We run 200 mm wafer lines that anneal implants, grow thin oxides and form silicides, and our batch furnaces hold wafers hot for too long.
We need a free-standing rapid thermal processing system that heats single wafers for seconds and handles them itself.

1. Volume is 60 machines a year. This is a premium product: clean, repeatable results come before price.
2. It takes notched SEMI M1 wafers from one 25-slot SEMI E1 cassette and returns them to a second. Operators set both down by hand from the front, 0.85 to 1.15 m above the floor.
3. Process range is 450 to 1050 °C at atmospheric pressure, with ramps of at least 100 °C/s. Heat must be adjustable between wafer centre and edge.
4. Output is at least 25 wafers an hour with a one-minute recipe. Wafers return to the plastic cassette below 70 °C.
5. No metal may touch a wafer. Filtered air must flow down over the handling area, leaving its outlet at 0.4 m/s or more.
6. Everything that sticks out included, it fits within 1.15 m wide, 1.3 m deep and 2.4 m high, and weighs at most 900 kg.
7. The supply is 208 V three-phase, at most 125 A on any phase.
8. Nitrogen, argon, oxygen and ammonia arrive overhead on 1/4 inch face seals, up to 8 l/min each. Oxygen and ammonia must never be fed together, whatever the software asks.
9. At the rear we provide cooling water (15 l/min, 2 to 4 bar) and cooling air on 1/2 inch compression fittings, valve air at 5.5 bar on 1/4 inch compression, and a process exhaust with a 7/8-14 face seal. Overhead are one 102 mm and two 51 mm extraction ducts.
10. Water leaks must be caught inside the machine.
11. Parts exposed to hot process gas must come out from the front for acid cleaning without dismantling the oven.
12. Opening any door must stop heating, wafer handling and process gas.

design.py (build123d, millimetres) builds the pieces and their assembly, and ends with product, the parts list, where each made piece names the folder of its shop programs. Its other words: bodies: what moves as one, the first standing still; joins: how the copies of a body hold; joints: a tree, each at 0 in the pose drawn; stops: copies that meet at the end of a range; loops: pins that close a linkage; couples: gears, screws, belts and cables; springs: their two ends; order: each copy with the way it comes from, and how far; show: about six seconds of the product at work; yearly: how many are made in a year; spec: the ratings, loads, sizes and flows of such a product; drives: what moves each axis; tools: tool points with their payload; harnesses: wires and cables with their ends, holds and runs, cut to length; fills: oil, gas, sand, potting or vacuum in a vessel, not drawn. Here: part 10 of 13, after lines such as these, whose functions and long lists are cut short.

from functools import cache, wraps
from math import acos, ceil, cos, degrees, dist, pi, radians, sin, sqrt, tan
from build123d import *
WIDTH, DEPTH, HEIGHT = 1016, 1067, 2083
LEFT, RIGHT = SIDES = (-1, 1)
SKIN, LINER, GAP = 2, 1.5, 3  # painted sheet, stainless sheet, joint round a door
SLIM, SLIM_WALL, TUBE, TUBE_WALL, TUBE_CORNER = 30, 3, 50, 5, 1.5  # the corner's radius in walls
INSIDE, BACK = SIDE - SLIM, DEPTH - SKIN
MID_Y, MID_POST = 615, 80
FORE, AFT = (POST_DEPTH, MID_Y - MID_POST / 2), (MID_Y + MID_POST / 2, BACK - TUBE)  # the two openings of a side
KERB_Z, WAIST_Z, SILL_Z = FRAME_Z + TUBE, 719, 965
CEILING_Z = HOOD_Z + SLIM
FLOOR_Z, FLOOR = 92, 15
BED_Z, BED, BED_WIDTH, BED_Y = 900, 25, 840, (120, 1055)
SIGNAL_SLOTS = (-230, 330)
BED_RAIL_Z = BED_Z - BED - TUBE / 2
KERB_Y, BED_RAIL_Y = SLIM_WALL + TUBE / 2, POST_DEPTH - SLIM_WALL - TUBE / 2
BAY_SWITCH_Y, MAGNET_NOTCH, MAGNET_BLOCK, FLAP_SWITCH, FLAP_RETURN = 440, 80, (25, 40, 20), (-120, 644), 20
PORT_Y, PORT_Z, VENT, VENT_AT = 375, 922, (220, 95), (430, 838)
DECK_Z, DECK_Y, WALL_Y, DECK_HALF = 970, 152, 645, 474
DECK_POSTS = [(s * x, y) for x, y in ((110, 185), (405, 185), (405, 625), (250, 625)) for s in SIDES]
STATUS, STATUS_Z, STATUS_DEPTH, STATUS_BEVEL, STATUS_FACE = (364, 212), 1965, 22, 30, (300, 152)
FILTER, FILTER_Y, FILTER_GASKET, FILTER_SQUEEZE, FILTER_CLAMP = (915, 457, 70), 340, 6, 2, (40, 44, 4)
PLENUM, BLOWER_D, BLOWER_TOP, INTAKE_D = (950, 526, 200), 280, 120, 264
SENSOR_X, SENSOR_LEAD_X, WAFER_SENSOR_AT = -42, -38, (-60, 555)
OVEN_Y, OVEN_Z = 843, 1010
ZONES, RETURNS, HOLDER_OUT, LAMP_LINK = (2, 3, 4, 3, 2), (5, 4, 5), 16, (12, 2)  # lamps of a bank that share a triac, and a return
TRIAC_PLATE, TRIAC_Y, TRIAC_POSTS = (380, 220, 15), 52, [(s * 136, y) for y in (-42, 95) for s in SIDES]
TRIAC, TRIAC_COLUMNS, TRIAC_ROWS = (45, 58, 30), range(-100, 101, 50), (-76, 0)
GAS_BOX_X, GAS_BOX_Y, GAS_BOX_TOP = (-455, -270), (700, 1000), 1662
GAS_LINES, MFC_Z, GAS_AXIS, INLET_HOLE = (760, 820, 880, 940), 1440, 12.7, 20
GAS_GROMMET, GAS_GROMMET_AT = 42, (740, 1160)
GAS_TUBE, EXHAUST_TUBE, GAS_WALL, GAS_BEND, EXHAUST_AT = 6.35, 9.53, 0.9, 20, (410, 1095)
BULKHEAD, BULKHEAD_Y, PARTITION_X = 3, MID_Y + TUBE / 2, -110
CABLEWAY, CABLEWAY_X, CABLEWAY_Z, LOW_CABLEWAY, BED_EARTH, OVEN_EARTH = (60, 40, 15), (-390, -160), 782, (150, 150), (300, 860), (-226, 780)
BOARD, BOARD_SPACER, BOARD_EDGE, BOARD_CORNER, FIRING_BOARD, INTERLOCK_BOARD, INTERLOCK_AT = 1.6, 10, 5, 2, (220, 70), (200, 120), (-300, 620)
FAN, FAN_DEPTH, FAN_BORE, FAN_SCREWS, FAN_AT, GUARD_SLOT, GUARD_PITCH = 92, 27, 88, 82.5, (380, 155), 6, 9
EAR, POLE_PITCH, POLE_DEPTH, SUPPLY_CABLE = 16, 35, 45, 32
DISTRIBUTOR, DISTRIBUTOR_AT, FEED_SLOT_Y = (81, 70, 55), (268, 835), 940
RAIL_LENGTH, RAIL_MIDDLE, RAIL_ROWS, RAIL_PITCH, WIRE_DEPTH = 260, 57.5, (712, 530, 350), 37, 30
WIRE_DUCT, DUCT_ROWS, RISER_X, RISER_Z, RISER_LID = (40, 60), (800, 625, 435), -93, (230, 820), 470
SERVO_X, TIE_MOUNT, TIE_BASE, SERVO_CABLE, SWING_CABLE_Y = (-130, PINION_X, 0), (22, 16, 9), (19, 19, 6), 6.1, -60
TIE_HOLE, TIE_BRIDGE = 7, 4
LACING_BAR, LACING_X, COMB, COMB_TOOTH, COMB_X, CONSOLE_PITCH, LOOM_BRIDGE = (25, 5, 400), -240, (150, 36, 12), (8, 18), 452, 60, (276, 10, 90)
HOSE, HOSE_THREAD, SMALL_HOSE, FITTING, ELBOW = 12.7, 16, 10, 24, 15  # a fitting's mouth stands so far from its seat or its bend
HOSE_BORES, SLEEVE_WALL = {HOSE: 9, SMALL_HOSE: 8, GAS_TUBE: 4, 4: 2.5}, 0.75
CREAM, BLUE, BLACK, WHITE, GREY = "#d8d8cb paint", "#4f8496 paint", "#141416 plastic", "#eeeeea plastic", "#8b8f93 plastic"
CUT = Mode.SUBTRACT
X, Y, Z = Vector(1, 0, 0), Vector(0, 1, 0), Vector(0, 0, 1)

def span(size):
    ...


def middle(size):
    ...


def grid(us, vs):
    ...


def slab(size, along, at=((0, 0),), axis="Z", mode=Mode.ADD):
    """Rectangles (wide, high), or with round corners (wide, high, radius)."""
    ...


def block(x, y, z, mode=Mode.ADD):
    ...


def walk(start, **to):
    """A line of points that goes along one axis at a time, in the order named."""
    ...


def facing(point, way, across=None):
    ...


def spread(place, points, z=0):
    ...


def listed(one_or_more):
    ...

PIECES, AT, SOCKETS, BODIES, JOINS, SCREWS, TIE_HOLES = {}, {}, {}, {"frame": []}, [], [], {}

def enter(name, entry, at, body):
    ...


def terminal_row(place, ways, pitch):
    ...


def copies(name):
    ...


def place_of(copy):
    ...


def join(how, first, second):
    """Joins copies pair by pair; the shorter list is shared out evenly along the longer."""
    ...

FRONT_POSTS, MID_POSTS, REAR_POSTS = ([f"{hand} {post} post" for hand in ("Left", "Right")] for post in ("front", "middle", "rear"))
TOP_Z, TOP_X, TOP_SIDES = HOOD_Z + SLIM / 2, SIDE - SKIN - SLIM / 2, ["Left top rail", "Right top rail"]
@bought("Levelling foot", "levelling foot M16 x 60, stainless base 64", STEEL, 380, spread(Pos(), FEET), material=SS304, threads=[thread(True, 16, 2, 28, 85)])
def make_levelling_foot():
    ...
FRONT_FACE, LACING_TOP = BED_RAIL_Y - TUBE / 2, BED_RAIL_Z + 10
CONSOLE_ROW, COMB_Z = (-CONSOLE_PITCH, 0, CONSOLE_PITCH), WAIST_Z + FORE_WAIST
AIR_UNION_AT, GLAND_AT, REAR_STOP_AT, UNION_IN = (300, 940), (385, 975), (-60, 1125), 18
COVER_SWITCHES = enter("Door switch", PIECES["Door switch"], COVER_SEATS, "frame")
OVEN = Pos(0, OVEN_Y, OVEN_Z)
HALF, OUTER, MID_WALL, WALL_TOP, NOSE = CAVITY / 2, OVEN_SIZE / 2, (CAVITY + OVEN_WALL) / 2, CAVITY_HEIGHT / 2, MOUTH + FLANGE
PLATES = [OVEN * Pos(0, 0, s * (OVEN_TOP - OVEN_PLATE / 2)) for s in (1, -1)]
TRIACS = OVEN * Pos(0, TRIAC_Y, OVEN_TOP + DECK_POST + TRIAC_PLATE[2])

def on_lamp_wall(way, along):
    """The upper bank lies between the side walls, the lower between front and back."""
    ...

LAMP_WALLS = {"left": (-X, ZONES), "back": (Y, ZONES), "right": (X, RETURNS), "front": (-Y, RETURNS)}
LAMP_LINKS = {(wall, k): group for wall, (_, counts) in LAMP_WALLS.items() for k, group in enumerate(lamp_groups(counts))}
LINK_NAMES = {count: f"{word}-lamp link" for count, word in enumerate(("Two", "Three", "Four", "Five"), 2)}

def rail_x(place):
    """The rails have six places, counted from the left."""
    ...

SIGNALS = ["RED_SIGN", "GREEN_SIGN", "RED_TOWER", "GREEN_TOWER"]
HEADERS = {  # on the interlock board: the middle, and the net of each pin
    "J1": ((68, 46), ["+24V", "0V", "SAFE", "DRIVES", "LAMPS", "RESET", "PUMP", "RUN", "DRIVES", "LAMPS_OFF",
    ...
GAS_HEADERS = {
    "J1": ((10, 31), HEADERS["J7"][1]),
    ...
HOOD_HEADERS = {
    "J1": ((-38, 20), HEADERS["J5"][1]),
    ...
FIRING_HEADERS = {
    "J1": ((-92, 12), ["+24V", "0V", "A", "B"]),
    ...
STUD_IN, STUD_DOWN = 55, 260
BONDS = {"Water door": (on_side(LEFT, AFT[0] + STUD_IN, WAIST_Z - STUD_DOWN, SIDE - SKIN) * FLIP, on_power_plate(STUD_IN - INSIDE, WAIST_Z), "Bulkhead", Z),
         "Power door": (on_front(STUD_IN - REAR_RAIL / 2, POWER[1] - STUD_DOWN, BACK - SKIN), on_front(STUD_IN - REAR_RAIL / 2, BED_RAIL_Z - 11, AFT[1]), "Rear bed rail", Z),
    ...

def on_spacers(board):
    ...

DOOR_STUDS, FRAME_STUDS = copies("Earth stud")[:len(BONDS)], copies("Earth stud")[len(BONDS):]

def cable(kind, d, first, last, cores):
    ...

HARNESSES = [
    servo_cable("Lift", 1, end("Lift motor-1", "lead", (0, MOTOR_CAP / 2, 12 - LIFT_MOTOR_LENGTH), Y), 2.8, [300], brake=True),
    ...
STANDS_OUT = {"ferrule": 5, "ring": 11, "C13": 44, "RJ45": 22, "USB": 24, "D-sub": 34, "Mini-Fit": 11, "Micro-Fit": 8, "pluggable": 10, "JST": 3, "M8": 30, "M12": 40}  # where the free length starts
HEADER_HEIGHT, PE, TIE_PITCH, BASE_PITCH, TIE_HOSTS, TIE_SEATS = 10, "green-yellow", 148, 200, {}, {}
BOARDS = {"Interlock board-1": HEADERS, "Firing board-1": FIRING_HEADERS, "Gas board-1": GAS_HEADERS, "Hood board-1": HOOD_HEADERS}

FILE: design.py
def plug(copy, key=None, pin=0, **more):
    """An end on a bought unit's connection; pin: a single terminal of a row."""
    wired = SOCKETS[copy.rpartition("-")[0]]
    by, place, *row = next(iter(wired.values())) if key is None else wired[key]
    pins = terminal_row(place_of(copy) * place, *row) if row else []
    mouth = Plane(pins[pin - 1] if pin else place_of(copy) * place)
    more |= {"pins": {str(k + 1): list(each.position) for k, each in enumerate(pins)}} if pins and not pin else {}
    return {"on": copy, "by": by, "at": list(mouth.origin), "out": list(mouth.z_dir), "row": list(mouth.x_dir), **more}


def header(ref, board="Interlock board-1", **more):
    return {"board": board, "ref": ref, **more}


def lug(copy, d, out):
    collar = Plane(place_of(copy)).offset(4)
    return {"on": copy, "by": f"ring M{d}", "at": list(collar.origin), "out": list(out), "row": list(collar.z_dir)}


def fork(point, along):
    return {"at": list(point), "along": list(along)}


def laced(bar, point, along):
    """A tie round the bundle and a bar."""
    return {"tie": f"{bar}-1", **fork(point, along)}


def tie(host, point, normal, along, d=6):
    """A tie through two holes in the host; on a wall that is sealed or seen, a tie on a base that is stuck to it. d: about the bundle's diameter."""
    name, seat = host.rpartition("-")[0], facing(point, normal, along.cross(normal))
    if name.endswith(("bed rail", "kerb rail", "post", "Bulkhead", "Partition")):
        mount, high = host, 0.5
        TIE_HOLES.setdefault(name, []).extend(spread(place_of(host).inverse() * seat, grid(span(TIE_HOLE + TIE_BRIDGE), [0])))
    else:
        (mount,), high = enter("Tie base", {"bought": "self-adhesive cable tie base 19 x 19", "finish": WHITE, "grams": 1, "material": "PA6"}, seat, "frame"), TIE_BASE[2]
        join("glue", mount, host)
        TIE_HOSTS.setdefault(name, []).append(mount)
    at = tuple(Vector(point) + normal * (high + d / 2))
    TIE_SEATS[at] = host, Vector(point), normal, along, d
    return {"tie": mount, "at": list(at), "along": list(along)}


def ties(name, host, points, normal, along, d=6):
    return {f"{name}{k + 1}": tie(host, point, normal, along, d) for k, point in enumerate(points)}


def well_tied(way, holds):
    """The way with more ties, evenly spaced, wherever two in line lie far apart; they are added to the holds."""
    stops = way[:1]
    for first, last in zip(way, way[1:]):
        seats = [TIE_SEATS.get(tuple(holds.get(stop, {}).get("at", ()))) for stop in (first, last)]
        if all(seats):
            (host, start, *more), reach = seats[0], seats[1][1] - seats[0][1]
            count = ceil(reach.length / (TIE_PITCH if holds[first]["tie"] == host else BASE_PITCH))
            between = ties(f"{first}_", host, [start + reach * k / count for k in range(1, count)], *more)
            holds |= between
            stops += between
        stops.append(last)
    return stops


@cache
def make_tie_base():
    with BuildPart() as p:
        slab((*TIE_BASE[:2], 2), (0, 2))
        block(8, 10, (2, TIE_BASE[2]))
        block(8, 5, (2.5, 4.5), CUT)
    return p.part


def leaves(stop):
    """Where the free length starts at an end or hold, and which way."""
    if "board" in stop:
        mouth = Plane(place_of(stop["board"]) * Pos(*BOARDS[stop["board"]][stop["ref"]][0], BOARD + HEADER_HEIGHT + STANDS_OUT["Micro-Fit"]))
        return mouth.origin, mouth.z_dir
    way = Vector(stop.get("out") or stop["along"]).normalized()
    return Vector(stop["at"]) + way * next((out for by, out in STANDS_OUT.items() if stop.get("by", "").startswith(by)), 0), way


def led(first, bends, last, radius):
    """The cut length between two stops, and the points along which it is led. A bend is a corner point, or a distance straight out of the nearer stop."""
    (start, out), (finish, back) = leaves(first), leaves(last)
    line = [start, *(Vector(bend) if isinstance(bend, tuple) else finish + back * bend if k else start + out * bend for k, bend in enumerate(bends)), finish]
    legs = [b - a for a, b in zip(line, line[1:])]
    halves = [0, *(radians(a.get_angle(b)) / 2 for a, b in zip(legs, legs[1:])), 0]
    room = [leg.length / max(tan(a) + tan(b), 1e-6) for leg, a, b in zip(legs, halves, halves[1:])]
    long, points = sum(leg.length for leg in legs), []
    for k, half in enumerate(halves[1:-1]):
        if half > 0.01:
            r = min(radius, *room[k:k + 2])
            long -= 2 * r * (tan(half) - half)
            points.append([round(v) for v in line[k + 1] + (legs[k + 1].normalized() - legs[k].normalized()).normalized() * r * (1 / cos(half) - 1)])
    return [round(1.005 * long + 0.5), *points]


def harness(name, after, ends, ways, holds={}, radius=40, cover=None, ducts={}, **more):
    """Each way names its stops, with its bends between them. Long runs get the cover; ducts: the one in which a stop lies."""
    holds = dict(holds)
    ways = [well_tied(way, holds) for way in ways]
    stops, runs = ends | holds, []
    for way in ways:
        marks = [k for k, item in enumerate(way) if isinstance(item, str)]
        for first, last, bends in ((way[a], way[b], way[a + 1:b]) for a, b in zip(marks, marks[1:])):
            via = [first, *led(stops[first], bends, stops[last], radius), last]
            duct = ducts.get(first) == ducts.get(last) and ducts.get(first)
            runs.append({"via": via, "in": duct} if duct else {"via": via, "cover": cover} if cover and via[1] > 70 else via)
    HARNESSES.append({"name": name, "after": after, "ends": ends, "holds": holds, "runs": runs, **more})


def lead(name, after, kind, d, first, last, way, holds={}, radius=50, **more):
    """One cable or hose from end to end."""
    harness(name, after, {"a": first, "b": last}, [["a", *way, "b"]], holds, radius, cables=[{"kind": kind, "d": d, "from": "a", "to": "b", **more}])


def link(name, after, net, size, amps, first, last, *way):
    harness(name, after, {"a": first, "b": last}, [["a", *way, "b"]], wires=[[net, "a.1", "b.1", size, amps]])


def mains_cores(load, amps, first=(1, 2, 5), last=(1, 2, 3)):
    return [[net, str(a), str(b), colour, current] for net, a, b, colour, current in zip((f"{load} L1", f"{load} L2", "PE"), first, last, ("brown", "blue", PE), (amps, amps, 0))]


def pair(net, first, last, size, amps):
    return [[f"{net} L{k}", f"{first}.{k}", f"{last}.{k}", f"{size} mm2 black", amps] for k in (1, 2)]


def fanned(ref, *loads, headers=HEADERS, amps=0.1):
    """The header's pins in turn, to the loads' pins: (end, number of pins)."""
    pins = [f"{load}.{k + 1}" for load, count in loads for k in range(count)]
    return [[net, f"{ref}.{k + 1}", pin, "0.34 mm2 blue", amps] for k, (net, pin) in enumerate(zip(headers[ref][1], pins))]


def second_channel(ref, *switches, headers=HEADERS):
    """The switches' second contacts, in series between the header's last two pins."""
    nets = headers[ref][1]
    pins = [f"{ref}.{len(nets) - 1}", *(f"{switch}.{pin}" for switch in switches for pin in (3, 4)), f"{ref}.{len(nets)}"]
    names = [nets[-2], *(f"{nets[-2]} {switch}" for switch in switches[:-1]), nets[-1]]
    return [[net, first, last, "0.34 mm2 orange", 0.1] for net, first, last in zip(names, pins[::2], pins[1::2])]


# Mains: gland, breaker, filter, contactor, fuses
PLATE_Y = BULKHEAD_Y + BULKHEAD
WIRE_Y, PHASES, LINE_AMPS = PLATE_Y + WIRE_DEPTH, {1: "brown", 2: "black", 3: "grey"}, 82
GLAND = [(GLAND_AT[0], DEPTH + y, GLAND_AT[1]) for y in (42, 20, -27)]
harness("Supply cable", "@utility panel",  # its cores stay live when the breaker is off, so each lies in a conduit
        {"works": {"by": "open", "at": list(GLAND[0]), "out": list(-Y)}, "strip": {"by": "strip", **fork(GLAND[2], -Y)}, "earth": lug("Earth bolt-1", 8, Z), **{f"L{k}": plug("Main breaker-1", "top", k) for k in PHASES}},
        [["works", "gland", "strip"], ["strip", *walk((GLAND_AT[0] - 12, 912, GLAND_AT[1] + 95), z=850), 50, "earth"], *(["strip", *walk((GLAND_AT[0] + 10 * (2 - k), 1002 - 22 * k, GLAND_AT[1]), z=770 + 14 * k), 48 + 14 * k, f"L{k}"] for k in PHASES)],
        {"gland": {"by": "Mains gland-1", **fork(GLAND[1], -Y)}}, cover="conduit 13",
        cables=[cable("4x50 cable", SUPPLY_CABLE, "works", "strip", [*((f"L{k}", colour, LINE_AMPS) for k, colour in PHASES.items()), ("PE", PE, 0)])],
        wires=[*([f"L{k}", f"strip.{k}", f"L{k}.1", f"50 mm2 {colour}", LINE_AMPS] for k, colour in PHASES.items()), ["PE", "strip.4", "earth.1", f"50 mm2 {PE}", 0]])
for k, colour in PHASES.items():
    for net, first, last, way in (("Switched", plug("Main breaker-1", "bottom", k), plug("Line filter-1", "top", k), []), ("Filtered", plug("Line filter-1", "bottom", k), plug("Contactor-1", "bottom", 4 - k), [100 - 20 * k] * 2),
                                  ("Lamp", plug("Contactor-1", "top", 4 - k), plug("Fuse holder-1", "bottom", 4 - k), [])):
        link(f"{net} link L{k}", "Fuse holder-1", f"{net} L{k}", f"50 mm2 flex {colour}", LINE_AMPS, first, last, *way)
link("Bed earth", "@process module", "PE", f"25 mm2 flex {PE}", 0, lug("Earth bolt-2", 8, Z), lug("Earth bolt-4", 8, -Y), 45, 80)
link("Oven earth", "@oven", "PE", f"16 mm2 flex {PE}", 0, lug("Earth bolt-5", 8, X), lug("Earth bolt-6", 8, -Z), 48)
link("Triac plate earth", "Earth bolt-8", "PE", f"6 mm2 silicone {PE}", 0, lug("Earth bolt-7", 8, Y), lug("Earth bolt-8", 8, -Y), 28, 28)
for k in (1, 2):  # the primary breaker stands a hand's breadth from its tap, outside the ducts
    link(f"Control tap L{k}", "Primary breaker-1", f"Filtered L{k}", f"16 mm2 flex {PHASES[k]}", 10, plug("Contactor-1", "tap", k), plug("Primary breaker-1", "bottom", 3 - k), 111 - 18 * k)
for (name, (place, _, _, way)), door_stud, frame_stud in zip(BONDS.items(), DOOR_STUDS, FRAME_STUDS):
    slack = (place * Pos(0, 0, 65)).position + way * STUD_DOWN / 2
    link(f"{name} earth", "Pawl-9", "PE", f"4 mm2 flex {PE}", 0, lug(door_stud, 6, way), lug(frame_stud, 6, -way), 25, tuple(slack), 30)

# Control panel: the units whose wires enter each duct, as (end, copy, terminals, place on the rail)
BREAKERS = [("pump", "Pump contactor-1"), *((f"q{k + 2}", copy) for k, copy in enumerate(copies("Branch breaker")))]
MODULES = [("dc", "DC supply-1", 0), ("bulk", "Drive supply-1", 2), ("k", "Drive contactor-1", 4), ("relay", "Safety relay-1", 5)]
TAKE_OFFS = [[(f"{name}in", copy, "top", k) for k, (name, copy) in enumerate(BREAKERS)],
             [(name, copy, "bottom", k) for k, (name, copy) in enumerate(BREAKERS)] + [(name, copy, "top", k) for name, copy, k in MODULES],
             [(f"{name}low", copy, "bottom", k) for name, copy, k in MODULES] + [(f"x{k + 1}", copy, "top", k) for k, copy in enumerate(copies("Terminal row"))] + [("q1", "Primary breaker-1", "top", 4)]]
DRIVE_CHAIN = [("drive1", "drive3"), ("drive3", "drive2")]
harness("Panel loom", "Terminal row-4",
        {**{name: plug(copy, key) for row in TAKE_OFFS for name, copy, key, _ in row}, "main": plug("Contactor-1", "control"), "trip": plug("Main breaker-1", "trip"),
         "t": plug("Transformer-1", after="Transformer-1"), "earth": lug("Earth bolt-3", 8, -X), "J1": header("J1"),
         **{f"drive{k}": plug(f"Servo drive-{k}", "power", keyed="alike: any fits any drive") for k in (1, 2, 3)}},
        [["t", 50, (RISER_X + 13, 740, 314), (RISER_X, WIRE_Y, 314), "r2", "r1", "r0", *walk((RISER_X, WIRE_Y, CABLEWAY_Z + 8), x=CABLEWAY_X[1]), "front", 45, 55, "J1"],
         ["front", 45, (SERVO_X[0] - 30, 555, 700), 35, "drive1"], *([first, 40, 40, last] for first, last in DRIVE_CHAIN),
         *([f"r{row}", 40, *(f"d{row}{k}" for k in range(6))] for row in range(3)), *([f"d{row}{k}", RAIL_PITCH / 2, name] for row in range(3) for name, _, _, k in TAKE_OFFS[row]),
         ["d05", 55, 15, "earth"], ["d05", 70, (204, PLATE_Y + 16, 745), -25, "coil", 25, 35, "trip"], ["d25", RAIL_PITCH, 28.5, "main"]],
        {**{f"r{row}": fork((RISER_X, WIRE_Y, z - 40), Z) for row, z in enumerate(DUCT_ROWS)}, **{f"d{row}{k}": fork((rail_x(k - 0.5), WIRE_Y, z), X) for row, z in enumerate(DUCT_ROWS) for k in range(6)},
         "front": fork((CABLEWAY_X[1], 600, CABLEWAY_Z), -Y), "coil": tie("Bulkhead-1", (250, PLATE_Y, 725), Y, X, 4)},
        cover="ties", ducts={stop: duct for row, duct in enumerate(copies("Cable duct")) for stop, duct in ((f"r{row}", "Riser duct-1"), *((f"d{row}{k}", duct) for k in range(6)))},
        wires=[*pair("Primary", "q1", "t", 2.5, 10), *([f"{net} L2>PE", f"t.{pin}", f"{row}.6", f"2.5 mm2 {PE}", 0] for net, pin, row in (("208 V", 4, "x2"), ("120 V", 6, "x3"))),
               *([f"{net} L{k}", f"t.{first + k}", f"{last}.{k}", "2.5 mm2 red", amps] for net, first, last, amps in (("208 V", 2, "q2in", 8), ("120 V", 4, "q5in", 3.4)) for k in (1, 2)),
               *pair("208 V", "q2in", "q3in", 2.5, 4.9), *pair("208 V", "q3in", "q4in", 2.5, 1.4), *pair("Supplies", "q2", "dclow", 1, 3.2), *pair("Supplies", "dclow", "bulklow", 1, 2.2),
               *pair("Pump supply", "q3", "pumpin", 1, 3.5), *pair("Pump", "pump", "x1", 1, 3.5), *pair("Blower", "q4", "x2", 1, 1.4), *pair("Computers", "q5", "x3", 1, 1.3), *([f"Computers L{k}", f"q5.{k}", f"x3.{k + 2}", "1 mm2 black", 2.1] for k in (1, 2)),
               *(["PE", first, last, f"{size} mm2 {PE}", 0] for first, last, size in (("earth.1", "x1.6", 4), ("t.7", "x3.5", 2.5), ("dclow.3", "x4.5", 1), ("bulklow.3", "x4.6", 1), ("x2.5", "drive1.5", 1))),
               ["0V>PE", "dc.3", "x1.5", f"1 mm2 {PE}", 0], ["+24V supply", "dc.1", "q6in.1", "1.5 mm2 blue", 4.5],
               *(["0V", first, last, "0.75 mm2 white", 3.5] for first, last in (("dc.2", "x4.1"), ("x4.1", "main.2"), ("main.2", "pumpin.3"), ("dc.3", "relay.2"), ("relay.2", "k.3"), ("k.3", "x4.2"), ("x4.2", "J1.2"), ("dc.2", "bulk.2"), ("bulk.2", "drive1.4"))),
               *(["+24V", first, last, "0.75 mm2 blue", 3.5] for first, last in (("q6.1", "x4.3"), ("x4.3", "relay.1"), ("relay.1", "drive1.3"), ("q6.1", "x4.4"), ("x4.4", "J1.1"))),
               *([net, f"J1.{k + 3}", last, "0.75 mm2 blue" if last == "relay.3" else "0.5 mm2 blue", 1] for k, (net, last) in enumerate(zip(HEADERS["J1"][1][2:], (
                   "relay.4", "klow.3", "main.1", "main.5", "pump.3", "relay.5", "relay.6", "main.3", "k.4", "relay.3", *(f"relaylow.{pin}" for pin in (1, 2, 3, 4, 6, 7, 8, 9)))))),
               *([net, first, last, "0.5 mm2 blue", 0.5] for net, first, last in (("Lamps open", "main.6", "k.5"), ("Both open", "klow.5", "relaylow.5"), ("TRIP", "klow.4", "main.4"), ("TRIP", "main.4", "trip.1"))),
               ["0V", "pumpin.3", "trip.2", "0.5 mm2 white", 0.5],
               ["+48V supply", "bulk.1", "k.1", "1 mm2 violet", 5.8], ["+48V between poles", "klow.1", "k.2", "1 mm2 violet", 5.8], ["+48V", "klow.2", "drive1.1", "1 mm2 violet", 5.8], ["0V", "bulk.3", "drive1.2", "1 mm2 white", 5.8],
               *([net, f"{first}.{k + 1}", f"{last}.{k + 1}", f"1 mm2 {colour}", amps] for first, last in DRIVE_CHAIN
                 for k, (net, colour, amps) in enumerate((("+48V", "violet", 3), ("0V", "white", 3), ("+24V", "blue", 0.4), ("0V", "white", 0.4), ("PE", PE, 0))))])

# Cables from the terminal rows
RISER_TIES = (1015, 1210, 1600)
lead("Pump cable", "@pump", "3x1 cable", 6.2, plug("Terminal row-1", "bottom"), plug("Water pump-1"), [115, (-70, PLATE_Y + 9, 202), "plate", 40, -50, "partition", 40, 40],
     {"plate": tie("Bulkhead-1", (-130, PLATE_Y, 202), Y, -X), "partition": tie("Partition-1", (PARTITION_X, 780, 230), -X, Y)}, cores=mains_cores("Pump", 3.5))
lead("Blower cable", "@clean air unit", "3x0.75 cable", 5.7, plug("Terminal row-2", "bottom"), plug("Fan control-1", "mains"), [145, (-45, PLATE_Y + 9, 172), "low1", "low2", 70, "up1", "up2", 50, -45, "box1", "box2", "box3", 20, -20, "rail", 120, 70],
     ties("low", "Bulkhead-1", [(x, PLATE_Y, 172) for x in (-130, -380)], Y, -X) | ties("up", "Bulkhead-1", [(-450, PLATE_Y, z) for z in (260, 805)], Y, Z)
     | ties("box", "Gas box-1", [(-435, GAS_BOX_Y[0], z) for z in RISER_TIES], -Y, Z) | {"rail": tie("Flap rail-1", (-435, AFT[0], TOP_Z), Y, Z)}, cores=mains_cores("Blower", 1.4))
lead("Blower lead", "Blower case-1", "3x0.75 cable", 5.7, plug("Blower case-1"), plug("Fan control-1", "blower"), [150], radius=90, cores=mains_cores("Blower", 1.4, (1, 2, 3)))

harness("Computer cords", "Interface computer-1", {"row": plug("Terminal row-3", "bottom"), "bus": plug("Bus computer-1", "mains"), "host": plug("Interface computer-1", "mains")},
        [["row", 60, (LOW_CABLEWAY[0], 720, LOW_CABLEWAY[1]), "wall", 35, 46, "host"], ["wall", 40, (80, 600, 112), -25, "kerb1", "kerb2", 70, 45, "bus"]],
        {"wall": fork((LOW_CABLEWAY[0], 625, LOW_CABLEWAY[1]), -Y)} | ties("kerb", "Middle kerb rail-1", [(x, MID_Y - 8, KERB_Z) for x in (25, -160)], Z, -X),
        cables=[{"kind": "3x0.75 cable", "d": 5.7, "from": "row", "to": load, "cores": mains_cores("Computers", amps, pins)} for load, amps, pins in (("bus", 1.3, (1, 2, 5)), ("host", 2.1, (3, 4, 6)))])
lead("Fan lead", "Terminal row-4", "2x0.5 cable", 4.8, plug("Terminal row-4", "bottom"), plug("Fan case-1"), [45, *walk((LOW_CABLEWAY[0] + 18, 700, LOW_CABLEWAY[1] + 8), y=600), -30, "plate"],
     {"plate": tie("Bulkhead-1", (260, BULKHEAD_Y, FAN_AT[1] + 30), -Y, X, 4.8)}, cores=[["+24V", "3", "1", "red", 0.2], ["0V", "1", "2", "black", 0.2]])

# Stop buttons, keys and interlocks
WAIST_TIE_Z, UNDER_RAIL, POST_TIE_X = WAIST_Z + 15, BED_RAIL_Z - TUBE / 2, INSIDE - 4
harness("Front loom", "Pawl-9",
        {"J2": header("J2"), "J3": header("J3", keyed="marker sleeve"), "stop": plug("Stop button-1"), "reset": plug("Key switch-1"), "on": plug("Key switch-2"), "off": plug("Key switch-3"), "pilot": plug("Pilot lamp-1"),
         "left": plug("Door switch-1"), "right": plug("Door switch-2"), "front": plug("Door switch-6")},
        [["J2", 50, "board"], ["J3", 50, "board", 50, -45, "west1", "west2", 45, -25, "corner", "rail1", "rail2", "rail3", "rail4", 25, -45, "east1", "east2", 85, "knee", "post2", 50, 30, "right"],
         ["board", 50, -40, "post0", "post1", 50, 30, "left"], ["rail1", 50, -40, "keys"], ["keys", 20, 30, "on"], ["keys", 45, 35, "off"], ["keys", 50, 40, "pilot"],
         ["rail2", 45, 55, "stop"], ["rail3", 43, 58, "reset"], ["rail4", 25, 45, "front"]],
        {"board": fork((-410, 560, 574), -X), "keys": fork((-100, 95, 720), -Z), **{f"post{k}": tie("Left middle post-1", (-INSIDE, 592, z), X, -Z, 4) for k, z in enumerate((500, 425))},
         "post2": tie("Right middle post-1", (INSIDE, 592, 425), -X, -Z, 4),
         "knee": tie("Right middle post-1", (INSIDE, 592, 660), -X, -Z, 4), "corner": tie("Front bed rail-1", (-425, BED_RAIL_Y, UNDER_RAIL), -Z, X, 8)}
        | ties("west", "Fore waist rail-1", [(-INSIDE, y, WAIST_TIE_Z) for y in (500, 230)], X, -Y, 9) | ties("east", "Fore waist rail-2", [(INSIDE, y, WAIST_TIE_Z) for y in (230, 500)], -X, Y, 4)
        | ties("rail", "Front bed rail-1", [(x, BED_RAIL_Y, UNDER_RAIL) for x in (-150, -45, 30, 425)], -Z, X, 8),
        cover="grey braid", wires=fanned("J2", ("stop", 4), ("reset", 2), ("off", 2), ("on", 2), ("pilot", 2)) + fanned("J3", ("left", 2), ("front", 2), ("right", 2)) + second_channel("J3", "left", "front", "right"))
harness("Rear loom", "@utility panel",
        {"J4": header("J4"), "water": plug("Door switch-3"), "gas": plug("Door switch-4"), "power": plug("Door switch-5"), "flow": plug("Flow switch-1"), "level": plug("Filler cap-1"),
         "leak": plug("Leak switch-1"), "wall": plug("Wall thermostat-1"), "air": plug("Air switch-1"), "stop": plug("Stop button-2"),
         "panel": plug(COVER_SWITCHES[0]), "hatch": plug(COVER_SWITCHES[1]), "valve": plug("Water valve-1", "coil"), "tube": plug("Tube switch-1")},
        [["J4", 50, *walk((CABLEWAY_X[0] - 10, 560, CABLEWAY_Z - 6), y=700), -45, "waist1", "waist2", 55, "down1", "down2", 65, 28, "water"],
         ["waist1", 45, -45, "tank"], ["tank", 30, 45, "flow"], ["tank", 35, 45, "level"], ["down2", "foot", 30, 30, "leak"],
         ["waist2", 45, (-440, AFT[1] - 8, 862), "rail1", "rail2", "rail3", 51, "post1", "post2", 60, 42, "power"],
         ["waist2", 55, "up1", "up2", 50, 26, "gas"], ["up2", 65, -40, "box1", "box2", 120, -40, "oven", 50, "stop"], ["oven", 45, 45, "wall"], ["oven", 60, "air"],
         ["rail3", 22, 28, "panel"], ["oven", 25, 28, "hatch"], ["box2", 54, 50, "valve"], ["oven", 40, 30, "tube"]],
        {"tank": fork((-415, 800, 640), -Z), "oven": fork((-110, 995, REAR_STOP_AT[1]), X), "foot": tie("Left rear post-1", (-POST_TIE_X, AFT[1], 240), -Y, -Z, 4)}
        | ties("waist", "Aft waist rail-1", [(-INSIDE, y, 790) for y in (790, 950)], X, Y, 10)
        | ties("down", "Left rear post-1", [(-POST_TIE_X, AFT[1], z) for z in (680, 385)], -Y, -Z, 4) | ties("up", "Left rear post-1", [(-POST_TIE_X, AFT[1], z) for z in (900, 1060)], -Y, Z)
        | ties("rail", "Rear bed rail-1", [(x, AFT[1], 858) for x in (-380, 0, 420)], -Y, X, 4) | ties("post", "Right rear post-1", [(POST_TIE_X, AFT[1], z) for z in (705, 420)], -Y, -Z, 4)
        | ties("box", "Gas box-1", [(x, GAS_BOX_Y[1], REAR_STOP_AT[1]) for x in (-390, -300)], Y, X),
        cover="grey braid", wires=[*fanned("J4", ("water", 2), ("gas", 2), ("power", 1), ("hatch", 1), ("leak", 2), ("level", 2), ("flow", 2), ("wall", 1), ("air", 1), ("stop", 4), ("valve", 2), ("tube", 2), amps=0.5),
                                   *([net, first, last, "0.34 mm2 blue", 0.1] for net, first, last in (("WALL", "wall.2", "air.2"), ("PANEL", "power.2", "panel.1"), ("HATCH", "panel.2", "hatch.2"))),
                                   *second_channel("J4", "water", "power", "panel", "gas", "hatch")])

# Hood: its board passes the door chain through the three barrel switches, and feeds ion bar, signs and tower lamps
COLOURS = ["brown", "blue", "white", "green", "yellow", "grey", "pink", "red", "black", "violet", "orange", "white-green", "white-yellow", "white-grey"]
PLENUM_TOP, PLENUM_TIE_Z, STATUS_LAMPS = CEILING_Z + SKIN + PLENUM[2], CEILING_Z + 140, ["Red sign-1", "Green sign-1", "Red tower lamp-1", "Green tower lamp-1"]


def straight_through(ref, headers=HEADERS, amps=0.15):
    return [[net, str(k + 1), str(k + 1), COLOURS[k], 0.7 if net in ("FUSED", "0V") else amps] for k, net in enumerate(headers[ref][1]) if net]


lead("Hood cable", "@clean air unit", "10x0.25 cable", 6.6, header("J5"), header("J1", "Hood board-1", keyed="marker sleeve"),
     [40, *walk((CABLEWAY_X[0] + 14, 570, CABLEWAY_Z + 6), y=700), *walk((-436, 690, 850), z=925), -35, "box1", "box2", "box3", 20, -20, "rail", 50, -60, "plenum", 110, 55],
     ties("box", "Gas box-1", [(-400, GAS_BOX_Y[0], z) for z in RISER_TIES], -Y, Z, 6.6)
     | {"rail": tie("Flap rail-1", (-400, AFT[0], TOP_Z), Y, Z, 6.6), "plenum": tie("Plenum-1", (-285, FILTER_Y + PLENUM[1] / 2, PLENUM_TOP - 25), Y, Z, 6.6)}, cores=straight_through("J5"))
lead("Left bay switch lead", "Barrel switch-3", "4x0.14 cable", 4.2, header("J3", "Hood board-1"), plug("Barrel switch-1"), [30, (-195, 470, PLENUM_TOP + 60), -50, "top1", "top2", 35, -50, "side"],
     ties("top", "Plenum-1", [(x, 420, PLENUM_TOP) for x in (-250, -450)], Z, -X, 4.2) | {"side": tie("Plenum-1", (-PLENUM[0] / 2, BAY_SWITCH_Y, PLENUM_TIE_Z), -X, -Z, 4.2)},
     cores=straight_through("J3", HOOD_HEADERS))
harness("Plenum loom", "Barrel switch-3", {"J4": header("J4", "Hood board-1", keyed="marker sleeve"), "right": plug("Barrel switch-2"), "flap": plug("Barrel switch-3"), "ions": plug("Ion bar socket-1")},
        [["J4", 30, (-100, 560, PLENUM_TOP + 60), -25, "back1", "back2", 50, "side1", "side2", 61, "fore", 40, 40, "ions"],
         ["back1", 25, -70, "aft", 40, 40, "flap"], ["side1", 25, -70, "east", "right"]],
        ties("back", "Plenum-1", [(x, 560, PLENUM_TOP) for x in (-50, 390)], Z, X, 5) | ties("side", "Plenum-1", [(440, y, PLENUM_TOP) for y in (480, 130)], Z, -Y, 4)
        | {name: tie("Plenum-1", (x, y, PLENUM_TIE_Z), way, -Z, 4) for name, x, y, way in (("fore", 440, FILTER_Y - PLENUM[1] / 2, -Y), ("aft", -40, FILTER_Y + PLENUM[1] / 2, Y), ("east", PLENUM[0] / 2, BAY_SWITCH_Y, X))},
        cover="grey braid", wires=fanned("J4", ("flap", 2), ("right", 2), headers=HOOD_HEADERS) + second_channel("J4", "flap", "right", headers=HOOD_HEADERS)
        + [["IONS", "J4.5", "ions.1", "0.34 mm2 blue", 0.3], ["0V", "J4.6", "ions.3", "0.34 mm2 white", 0.3]])
harness("Status loom", "@status panel", {"J2": header("J2", "Hood board-1", after="@hood", keyed="marker sleeve"), **{net: plug(copy) for net, copy in zip(SIGNALS, STATUS_LAMPS)}},
        [*([net, 30, -20, "panel"] for net in SIGNALS), ["panel", 45, -45, "brow1", "brow2", 70, "roof1", "roof2", 70, 80, "J2"]],
        {"panel": fork((0, 70, STATUS_Z), Y)} | ties("roof", "Hood shell-1", [(-300, y, HEIGHT - SKIN) for y in (210, 430)], -Z, Y)
        | ties("brow", "Hood shell-1", [(x, 130, HEIGHT - SKIN) for x in (-85, -230)], -Z, -X),
        cover="grey braid", wires=[[name, f"J2.{k + 1 + 4 * pin}", f"{net}.{pin + 1}", f"0.34 mm2 {colour}", 0.15] for k, net in enumerate(SIGNALS) for pin, (name, colour) in enumerate(((net, "blue"), ("0V", "white")))])

# Data
lead("Interlock cable", "Bus computer-1", "14x0.25 cable", 7.6, header("J6"), plug("Bus computer-1", "interlocks", keyed="marker sleeve"), [160], radius=110, cores=straight_through("J6"))
lead("Diskette cable", "@fascia", "USB cable", 4, plug("Diskette drive-1"), plug("Interface computer-1", "diskette"), [60, 130], amps=0.5)
lead("Host link", "Interface computer-1", "Cat6", 5.5, plug("Interface computer-1", "bus"), plug("Bus computer-1", "host"), [40, -40, "floor", 40, 40], {"floor": tie("Front floor-1", (40, 240, FLOOR_Z), Z, -X, 5.5)})
lead("Drive bus", "Bus computer-1", "Cat6", 5.5, plug("Bus computer-1", "drives"), plug("Servo drive-1", "in", keyed="marker sleeve"), [390, 60], radius=65)
for first, last in DRIVE_CHAIN:
    lead(f"Drive bus {first[-1]} to {last[-1]}", "Servo drive-3", "Cat6", 5.5, *(plug(f"Servo drive-{drive[-1]}", key, keyed="marker sleeve") for drive, key in ((first, "out"), (last, "in"))), [50, 50])
for k, offset in enumerate(CONSOLE_ROW):
    lead(f"Console cable {k + 1}", "@port panel", "serial data cable", 6, plug("Console sockets-1", k), plug("Interface computer-1", k, keyed="marker sleeve"), [44, "comb", 70, 80],
         {"comb": laced("Cable comb", (COMB_X - SKIN - 3, PORT_Y + offset, COMB_Z - COMB[2] - COMB_TOOTH[1] / 2), -Z)}, amps=0.1)

# Lamps. A column of two triacs feeds one zone of each bank; each group of columns lies between two phases.
LAMP_AMPS, LINE_PHASES, RETURN_PHASES = 7.2, (1, 1, 2, 3, 3), (2, 3, 1)  # a lamp at full power; it holds 1200 C with 4.7 A
LAMP_WIRE = {2: 4, 3: 6, 4: 10, 5: 16}  # mm2 for so many lamps, behind fuses of 16, 25, 32 and 40 A
LUG_LAMPS = {"left": (1, 1, 1, 1, 0), "back": (1, 1, 0, 2, 1), "right": (4, 2, 0), "front": (3, 1, 1)}  # the lamp of each link whose screw takes the wire
ALLEY_Y, ALLEY_Z, GATE_Z = TRIACS.position.Y + middle(TRIAC_ROWS), TRIACS.position.Z + LOOM_BRIDGE[2] + 14, TRIACS.position.Z + 55
TRIAC_ENDS = {f"triac{k + 1}": (copy, *divmod(k, len(ZONES))) for k, copy in enumerate(copies("Triac module"))}


def lamp_lugs(*walls):
    lugs = {}
    for wall, k in (key for key in LAMP_LINKS if key[0] in walls):
        group, way = LAMP_LINKS[wall, k], LAMP_WALLS[wall][0]
        number = [key for key, other in LAMP_LINKS.items() if len(other) == len(group)].index((wall, k)) + 1
        seat = (OVEN * on_lamp_wall(way, group[LUG_LAMPS[wall][k]])).position + way * (HOLDER_OUT + LAMP_LINK[1])
        lugs[f"{wall}{k}"] = {"on": f"{LINK_NAMES[len(group)]}-{number}", "by": "ring M5", "at": list(seat), "out": list(-Z if wall == "front" else Z), "row": list(way)}
    return lugs


# Every line and every return has its own fuse where it leaves the busbar: (net, wire, amps) of each way
LINES = [(f"Line {2 * zone + bank + 1}", f"{LAMP_WIRE[ZONES[zone]]} mm2 silicone {PHASES[phase]}", round(ZONES[zone] * LAMP_AMPS, 1)) for zone, phase in enumerate(LINE_PHASES) for bank in range(2)]
BACKS = [(f"Return {2 * k + bank + 1}", f"{LAMP_WIRE[RETURNS[k]]} mm2 silicone {PHASES[phase]}", round(RETURNS[k] * LAMP_AMPS, 1)) for k, phase in enumerate(RETURN_PHASES) for bank in range(2)]


def fused(ways, way, first, last):
    net, *wire = ways[way]
    return [net, f"{first}.{way + 1}", last, *wire]


for name, row, ways, x, y in (("Line feed", "lines", LINES, -14, 6), ("Return feed", "returns", BACKS, 16, -16)):
    harness(name, "@process module", {"fuses": plug("Fuse holder-1", row), "block": plug("Distributor-1", f"{row} in")},
            [["fuses", 55, (DISTRIBUTOR_AT[0] + x, FEED_SLOT_Y + y, 745), 65 + y, "block"]], radius=55,
            cover="ties", wires=[fused(ways, way, "fuses", f"block.{way + 1}") for way in range(len(ways))])
LOADS, SIDE_RETURNS = lamp_lugs("left", "back"), (DISTRIBUTOR_AT[1] - 8, 1008)
harness("Lamp loom", "@oven", {"lines": plug("Distributor-1", "lines"), **LOADS, **{name: plug(copy, "power") for name, (copy, _, _) in TRIAC_ENDS.items()}},
        [["lines", 305, "head", *(f"column{k}" for k in range(5)[::-1]), "tail", 76, "west"], *([f"column{zone}", 22, 45, name] for name, (_, _, zone) in TRIAC_ENDS.items()),
         ["west", 32, "fore"], ["west", 32, "aft"], ["west", 25, 25, "left2"], *([stop, 32, f"left{k}"] for stop, k in (("fore", 1), ("aft", 3))), *([stop, 50, 32, f"left{k}"] for stop, k in (("fore", 0), ("aft", 4))),
         ["head", -45, *walk((190, 1046, ALLEY_Z - 15), z=OVEN_Z), *(f"rear{k}" for k in (4, 3, 2, 1)), 55, 16, "back0"], *([f"rear{k}", 16, 16, f"back{k}"] for k in (1, 2, 3, 4))],
        {"head": fork((180, ALLEY_Y, ALLEY_Z), -X), "west": fork((-206, ALLEY_Y, 1130), -Z), "fore": fork((-184, 805, 1098), -Y), "aft": fork((-184, 886, 1098), Y),
         **{f"column{k}": laced("Loom bridge", (x + 25, ALLEY_Y, ALLEY_Z - 4 + k), -X) for k, x in enumerate(TRIAC_COLUMNS)}, "tail": laced("Loom bridge", (-130, ALLEY_Y, ALLEY_Z - 5), -X),
         **{f"rear{k}": fork((LOADS[f"back{k}"]["at"][0] + 22, 1046, OVEN_Z), -X) for k in (1, 2, 3, 4)}},
        cover="braid", wires=[wire for k, (name, (_, bank, zone)) in enumerate(TRIAC_ENDS.items()) for wire in
                              (fused(LINES, 2 * zone + bank, "lines", f"{name}.1"), [f"Zone {k + 1}", f"{name}.2", f"{('left', 'back')[bank]}{zone}.1", f"{LAMP_WIRE[ZONES[zone]]} mm2 silicone red", LINES[2 * zone][2]])])
harness("Return loom", "@oven", {"returns": plug("Distributor-1", "returns"), **lamp_lugs("right", "front")},
        [["returns", 48, "side", 27, "east"], *(["east", 45, 35, f"right{k}"] for k in range(3)),
         ["side", *walk((172, *SIDE_RETURNS), y=738), "edge", 36, "under1", "under2", "under3"], *([f"under{3 - k}", 30, 38, f"front{k}"] for k in range(3))],
        {"side": fork((238, *SIDE_RETURNS), -X), "east": fork((211, SIDE_RETURNS[0], 1050), Z), "edge": tie("Oven floor-1", (OUTER, 738, PLATES[1].position.Z), X, -Z, 16)}
        | ties("under", "Bed-1", [(x, 718, BED_Z) for x in (115, 35, -25)], Z, -X, 16),
        cover="braid", wires=[fused(BACKS, 2 * k + bank, "returns", f"{wall}{k}.1") for bank, wall in enumerate(("right", "front")) for k in range(len(RETURNS))])
for bank, (name, ref, s) in enumerate((("Upper", "J2", -1), ("Lower", "J3", 1))):
    gates, y = {stop: plug(copy, "gate", keyed="marker sleeve") for stop, (copy, its_bank, _) in TRIAC_ENDS.items() if its_bank == bank}, ALLEY_Y + s * 58
    *passed, last = gates
    harness(f"{name} gate loom", "Firing board-1", {ref: header(ref, "Firing board-1", keyed="marker sleeve"), **gates},
            [[ref, 24 + 12 * bank, (-150 + 10 * bank, 945, GATE_Z + 8 * bank), -25, *(f"at {stop}" for stop in passed), 68, last], *([f"at {stop}", 18, stop] for stop in passed)],
            {f"at {stop}": fork((x - 20, y, GATE_Z), X) for stop, x in zip(passed, TRIAC_COLUMNS)}, radius=20,
            cover="grey braid", wires=[[net, f"{ref}.{k + 1}", f"{list(gates)[k // 2]}.{k % 2 + 1}", "AWG24 PTFE " + ("blue", "white")[k % 2], 0.01] for k, net in enumerate(FIRING_HEADERS[ref][1])])
lead("Phase tap cable", "@oven", "3x0.75 cable", 5.7, plug("Distributor-1", "taps"), header("J4", "Firing board-1"), [160, (300, 905, 1236), (230, 963, 1236), 42],
     cores=[[f"TAP{k}", str(k), str(2 * k - 1), colour, 0.01] for k, colour in PHASES.items()])


# Gas, temperature, valves and cassettes
def signal_cable(first, last, nets, amps, offset=0, d=4.7):
    return {"kind": f"{len(nets)}x0.14 screened cable", "d": d, "from": first, "to": last, "cores": [[net, str(k + 1), str(offset + k + 1), COLOURS[k], amps] for k, net in enumerate(nets)]}


FLOWS, MFC_X, BOX_BACK, RAIL_FACE = [f"flow{k + 1}" for k in range(len(GAS_LINES))], GAS_BOX_X[1] - SKIN - 100, GAS_BOX_X[1], MID_Y - TUBE / 2
harness("Process loom", "@gas box",
        {**{name: plug("Bus computer-1", name, keyed="marker sleeve") for name in ("gas", "heat", "firing")}, **{name: plug(copy, keyed="marker sleeve") for name, copy in zip(FLOWS, copies("Flow controller"))},
         "pilots": plug("Pilot valves-1", "coils", keyed="marker sleeve"), "pyrometer": plug("Pyrometer-1"), "J1": header("J1", "Firing board-1"),
         "draught": plug("Draught switch-1"), "wafer": plug("Wafer sensor-1"), "couple": plug("Feedthrough-1"), "J3": header("J3", "Gas board-1", keyed="marker sleeve")},
        [*([name, 45, f"at {name}"] for name in FLOWS[:-1]), [FLOWS[-1], 45, -35, *(f"at {name}" for name in FLOWS[-2::-1]), 45, -70, "in1", "in2", 100, *walk((-320, *GAS_GROMMET_AT), x=-228), -45, "low"],
         ["J1", 45, (-250, 990, 1215), -35, "back1", "back2", 50, "join"], ["pilots", "join", 25, -25, "low", 100, "bed", 100, "rail", 60, -80, "split", "drop"],
         ["couple", 139, "edge", 70, -45, "back1"], ["draught", 55, -60, "low"], ["wafer", "well", 65, -25, "rail"], ["split", 81, "J3"],
         ["pyrometer", 42, *walk((0, OVEN_Y - 85, 719), z=912), -70, "floor", 25, -30, "bed"], *(["drop", 35, 50, name] for name in ("gas", "heat", "firing"))],
        {**{f"at {name}": fork((MFC_X - 40, y - 15, 1560), -Y) for name, y in zip(FLOWS[:-1], GAS_LINES)}, "join": fork((-255, 790, 1125), -Z), "split": fork((-290, 380, 520), -Z), "drop": fork((-290, 380, 430), -Z),
         "low": tie("Gas box-1", (BOX_BACK, 745, 1030), X, -Z, 16), "bed": tie("Bed-1", (-222, 665, BED_Z), Z, -Y, 17), "floor": tie("Bed-1", (-185, 745, BED_Z), Z, -X, 5), "well": tie("Bed-1", (-155, WAFER_SENSOR_AT[1] + 14, BED_Z), Z, -X, 3),
         "rail": tie("Middle bed rail-1", (SIGNAL_SLOTS[0], RAIL_FACE, 844), -Y, -Z, 19),
         "edge": tie("Triac plate-1", (TRIACS * Pos(-140, TRIAC_PLATE[1] / 2, -TRIAC_PLATE[2] / 2)).position, Y, -X, 4)}
        | ties("in", "Gas box-1", [(MFC_X - 55, GAS_BOX_Y[0] + SKIN, z) for z in (1460, 1280)], Y, -Z, 12) | ties("back", "Gas box-1", [(BOX_BACK, y, 1190) for y in (935, 855)], X, -Y, 5), radius=50,
        cover="ties", cables=[*(signal_cable(name, "gas", ["+24V", "0V", f"Set {k + 1}", f"Flow {k + 1}", "Common"], 0.2, 5 * k) for k, name in enumerate(FLOWS)),
                signal_cable("pilots", "J3", GAS_HEADERS["J3"][1][:5], 0.2), signal_cable("draught", "J3", GAS_HEADERS["J3"][1][5:7], 0.05, 5, 3.9),
                signal_cable("pyrometer", "heat", ["+24V", "Temperature", "0V", "Common"], 0.1), signal_cable("wafer", "heat", ["+24V", "0V", "Wafer"], 0.03, 5, 4.1),
                signal_cable("J1", "firing", FIRING_HEADERS["J1"][1], 0.2),
                {"kind": "2x0.14 screened cable, type K", "d": 3.9, "from": "couple", "to": "heat", "cores": [["K+", "1", "5", "green", 0], ["K-", "2", "9", "white", 0]]}])
lead("Gas board link", "Gas board-1", "7x0.25 cable", 5.4, header("J7", keyed="marker sleeve"), header("J1", "Gas board-1", keyed="marker sleeve"), [40, 40], cores=straight_through("J7"))
lead("Gas board cable", "Bus computer-1", "12x0.25 cable", 7.4, header("J2", "Gas board-1", keyed="marker sleeve"), plug("Bus computer-1", "valves", keyed="marker sleeve"), [60, 130], radius=90,
     cores=straight_through("J2", GAS_HEADERS, 0.35))
lead("Valve cable", "@process module", "9x0.25 cable", 6.4, plug("Valve island-1", "trunk"), header("J4", "Gas board-1", keyed="marker sleeve"),
     [40, *walk((SIGNAL_SLOTS[1], 565, 916), z=850), "rail1", "rail2", *walk((-182, RAIL_FACE - 12, BED_RAIL_Z), z=795), -25, "plate1", "plate2", 35, (-185, 550, 515), 50],
     ties("rail", "Middle bed rail-1", [(x, RAIL_FACE, BED_RAIL_Z) for x in (270, -110)], -Y, -X, 6.4) | ties("plate", "Bulkhead-1", [(-182, BULKHEAD_Y, z) for z in (725, 590)], -Y, -Z, 6.4),
     cores=straight_through("J4", GAS_HEADERS, 0.35))
lead("Air valve lead", "@utility panel", "2x0.25 cable", 4.2, plug("Air valve-1", "coil"), plug("Valve island-1", "spare"), [35, (300, 940, 1130), (375, 810, 1090)], cores=[["FUSED", "1", "1", "brown", 0.35], ["AIR_VALVE", "2", "3", "blue", 0.35]])
lead("Reed lead", "@oven door", "3x0.14 robot cable", 3, plug("Cylinder barrel-1"), plug("Valve island-1", "reeds"), [58, 55],
     cores=[[net, str(k + 1), pin, COLOURS[k], 0.03] for k, (net, pin) in enumerate((("FUSED", "1"), ("OVEN_OPEN", "2"), ("OVEN_SHUT", "4")))])
for k, (s, hand) in enumerate(zip(SIDES, ("Left", "Right"))):
    along = ties("rail", "Front bed rail-1", [(x, FRONT_FACE, BED_RAIL_Z + 6) for x in (170, 0, -170) * k], -Y, -X, 3)
    down = {f"bar{n}": laced("Lacing bar", (LACING_X + s * 8, FRONT_FACE - LACING_BAR[1] - 2, LACING_TOP - drop), -Z) for n, drop in enumerate(range(60 + 20 * k, LACING_BAR[2], 100))}
    lead(f"{hand} cassette lead", "Cassette sensor-2", "3x0.14 cable", 3, plug(f"Cassette sensor-{k + 1}"), plug("Bus computer-1", k, keyed="marker sleeve", fitted_in_place=True),
         [86, *walk((s * 250, 104, BED_Z + 8), z=BED_Z - BED), -15, *along, *[62] * k, *down, 75 - 40 * k, 70], along | down,
         cores=[[net, str(n + 1), str(n + 1), COLOURS[n], 0.03] for n, net in enumerate(("+24V", "0V", f"{hand} cassette"))])

# Water and air
HOSES, WATER_HOSES = ({d: f"{kind} hose {d}x{inside}" for d, inside in HOSE_BORES.items()} for kind in ("PU", "PFA"))
for name, after, d, first, last, way in (
        ("Suction", "@pump", HOSE, "Hose elbow-1", "Hose elbow-2", []),
        ("Pump", "@water plate", HOSE, "Hose fitting-1", "Hose fitting-2", [120, 129]),
        ("Triac feed", "@process module", SMALL_HOSE, "Water fitting-1", "Water elbow-1", [65, (-285, 880, 770), *walk((-218, 895, 860), z=935), (-225, 835, 1030), 50]),
        ("Oven feed", "Water elbow-2", SMALL_HOSE, "Water elbow-2", "Water elbow-3", [50, 55]),
        ("Oven return", "@process module", SMALL_HOSE, "Water elbow-4", "Water fitting-2", [59, (-188, 988, 845), (-320, 995, 795), 85]),
        ("Tank return", "@water plate", HOSE, "Hose fitting-3", "Hose fitting-4", [55, 50]),
        ("Cooling water outlet", "@utility panel", HOSE, "Water check valve-1", "Hose elbow-3", [60]),
        ("Cooling water inlet", "@utility panel", HOSE, "Water valve-1", "Hose elbow-4", [76, 151])):
    lead(f"{name} hose", after, WATER_HOSES[d], d, plug(first), plug(last), way, radius=85)
lead("Gutter hose", "@process module", HOSES[HOSE], HOSE, plug("Hose elbow-5"), plug("Hose fitting-5"),
     [60, (-299, 820, 650), -75, "down1", "down2", 50, 50], ties("down", "Partition-1", [(PARTITION_X, 770, z) for z in (530, 385)], -X, -Z, HOSE), radius=70)
lead("Upper air hose", "@utility panel", HOSES[HOSE], HOSE, plug("Air valve-1"), plug("Air fitting-1"), [60, 166], radius=85)
lead("Lower air hose", "@oven", HOSES[SMALL_HOSE], SMALL_HOSE, plug("Air valve-1", "lower", after="@utility panel"), plug("Water fitting-3"), [115, 65], radius=60)
harness("Cooling plate hoses", "@low pedestal", {"floor": plug("Branch elbow-1"), "in": plug("Branch fitting-1"), "out": plug("Branch fitting-2"), "cold": plug("Branch fitting-3")},
        [["floor", 55, -45, "pair"], ["cold", 36, (270, 695, 1150), "pair", 76, "bed1", "bed2"], *(["bed2", 25, 25, port] for port in ("in", "out"))],
        {"pair": fork((278, 690, 988), -Z)} | ties("bed", "Bed-1", [(278, y, BED_Z) for y in (635, 565)], Z, -Y, 11),
        cables=[{"kind": WATER_HOSES[GAS_TUBE], "d": GAS_TUBE, "from": first, "to": last} for first, last in (("cold", "in"), ("out", "floor"))])
lead("Lift pin hose", "Pin spider-1", HOSES[4], 4, plug("Valve island-1", "pins"), plug("Pin cylinder-1"), [40, -40, "bed", 30, 30], {"bed": tie("Bed-1", (372, 580, BED_Z), Z, -Y, 4)})
lead("Valve air hose", "@utility panel", HOSES[GAS_TUBE], GAS_TUBE, plug("Air union-1"), plug("Valve island-1", "air"), [60, 50], radius=150)
lead("Pilot air hose", "@bay wall", HOSES[GAS_TUBE], GAS_TUBE, plug("Valve island-1", "pilot"), plug("Pilot valves-1", "air"), [40, -105, "foot", 95, "wall1", "wall2", "wall3", 50, 45],
     ties("wall", "Bay wall-1", [(x, WALL_Y + LINER, 1270) for x in (280, 50, -135)], Y, -X) | {"foot": tie("Bay wall-1", (350, WALL_Y + LINER, 1175), Y, Z)})
for k, (valve, inlet) in enumerate(zip(copies("Gas valve"), copies("Gas inlet"))):
    lead(f"Gas inlet hose {k + 1}", "Pilot valves-1", HOSES[4], 4, plug(valve, "tee"), plug(inlet), [])
    lead(f"Gas valve hose {k + 1}", "Pilot valves-1", HOSES[4], 4, plug("Pilot valves-1", k), plug(valve), [50])


# ======== Order of assembly. A row of screws follows as soon as all the pieces that it passes are there.
def put(names, *moves, **more):
    """Each copy leaves its place by the moves: a vector, a distance along its own z, or a function of its place."""
    steps = []
    for copy in (copy for name in listed(names) for copy in copies(name)):
        path = [move if isinstance(move, Vector) else move(place_of(copy)) if callable(move) else Plane(place_of(copy)).z_dir * move for move in moves]
        steps.append({"put": [copy], **way_in([move for move in path if move.length]), **more})
    return steps


def unit(names, *moves):
    """The parts of a bought unit go in together."""
    steps = put(names[0], *moves)
    for k, step in enumerate(steps):
        for parts in map(copies, names[1:]):
            step["put"] += parts[k * len(parts) // len(steps):(k + 1) * len(parts) // len(steps)]
    return steps


def bearing(name, number, *moves):
    return unit([f"{name} bearing {ring}-{number}" for ring in ("outer", "inner")], *moves)


def way_in(path):
    rounded = lambda vector: [round(v, 4) + 0 for v in vector]
    return {} if not path else {"from": rounded(path[0].normalized()), "travel": round(path[0].length, 1)} if len(path) == 1 else {"path": [rounded(move) for move in path]}


def group(name, steps, *moves, **more):
    return [{"group": name, "steps": sum(steps, [])}, {"put": [f"@{name}"], **way_in(moves), **more}]


def screwed(steps, waiting):
    done, there = [], set()
    for step in steps:
        if "group" in step:
            inner, built = screwed(step["steps"], waiting)
            done.append({**step, "steps": inner})
            there |= built
            continue
        done.append(step)
        there |= set(step["put"])
        for row in [row for row in waiting if all(copy in there for name in row["after"] or row["through"] + row["into"] for copy in copies(name))]:
            waiting.remove(row)
            ways = {}
            for each in put(row["names"], row["long"] + row["sunk"] + 2, *row["then"]):
                ways.setdefault(str(each.get("from") or each["path"]), {**each, "put": []})["put"] += each["put"]
            done += ways.values()
    return done, there


def outward(names, by):
    return [step for name in listed(names) for copy in copies(name) for step in put(copy, X * by * (1 if place_of(copy).position.X > 0 else -1))]


def tie_bases(host, *then):
    return put(TIE_HOSTS[host], 20, *then)


UP, FORWARD, REARWARD = Z * 2200, Y * -1200, Y * 1200
WELDING = [
    put("Middle kerb rail"), outward(MID_POSTS, 100), put("Middle bed rail", UP), put(["Fore kerb rail", "Fore waist rail", "Sill rail"], FORWARD), put(["Aft kerb rail", "Aft waist rail"], REARWARD),
    put("Front floor", FORWARD), put("Rear floor", REARWARD), put(["Rear kerb rail", *REAR_POSTS, "Rear bed rail"], REARWARD), put("Front kerb rail", FORWARD),
    outward(FRONT_POSTS[0], 100), put("Front bed rail", UP), outward(FRONT_POSTS[1], 100),
    outward(["Pivot lug", "Keeper", "Fascia lug", *copies("Liner boss")[:8]], -60), put(["Door stop", "Panel strip", "Cover stop", "Handle bracket"], -60),
    put([*TOP_SIDES, "Top cross rail", "Rear top rail", "Flap rail"], UP), put("Rail cap", 30), put(["Foot pad"], Z * -60), put(FRAME_STUDS[1:], 40),
    put("Lacing bar", Y * -60), put("Cable comb", X * -60)]
RINGS = copies("Water seal")

OVEN_STEPS = [
    put("Oven front wall"), put(RINGS[1:5], 30), put("Oven left wall", X * -40), group("back wall", [put("Oven back wall"), put(RINGS[5:8], 20)], X * 20, Y * 60), put("Oven right wall", X * 40),
    put([RINGS[0], "Oven floor", "Air pan"], Z * -60), put(["Oven roof", "Air lid"], Z * 200), put(["Air fitting", "Air switch"], 40), put("Water fitting-3", 100), tie_bases("Oven floor"),
    put([*copies("Port plug")[:-1], "Water elbow-3", "Water elbow-4", "Branch elbow", "Wall thermostat", "Earth bolt-6", "Earth bolt-7"], 40), put("Lamp", 360), put(["Lamp holder", *LINK_NAMES.values()], 40), put("Tube pad", 5, Y * -40),
    put("Nipple seal", Y * 60), put(copies("Spacer post")[len(DECK_POSTS):], 100),
    put(["Triac plate", "Triac module", "Loom bridge", *on_spacers("Firing board")], 60), put([copies("Port plug")[-1], "Water elbow-1", "Water elbow-2", "Branch fitting-3"], 40), put("Earth bolt-8", 10, Y * 80), tie_bases("Triac plate")]
TUBE_STEPS = [  # over the open door, as in service
    put("Tube seal-2", FORWARD), group("quartz", [put("Quartz tube"), put("Quartz flange", Y * -30), put(["Quartz end", "Quartz nipple"], Y * 60), put("Quartz window", -20)], FORWARD),
    group("tray", [put("Wafer tray"), put(["Wafer pin", "Gas baffle"], Z * 30)], FORWARD), put("Tube seal-1", FORWARD),
    group("flange", [put("Oven flange"), put([*copies("Weld plug")[:-1], *RINGS[8:]], 20)], FORWARD), put("Door seal", 20)]
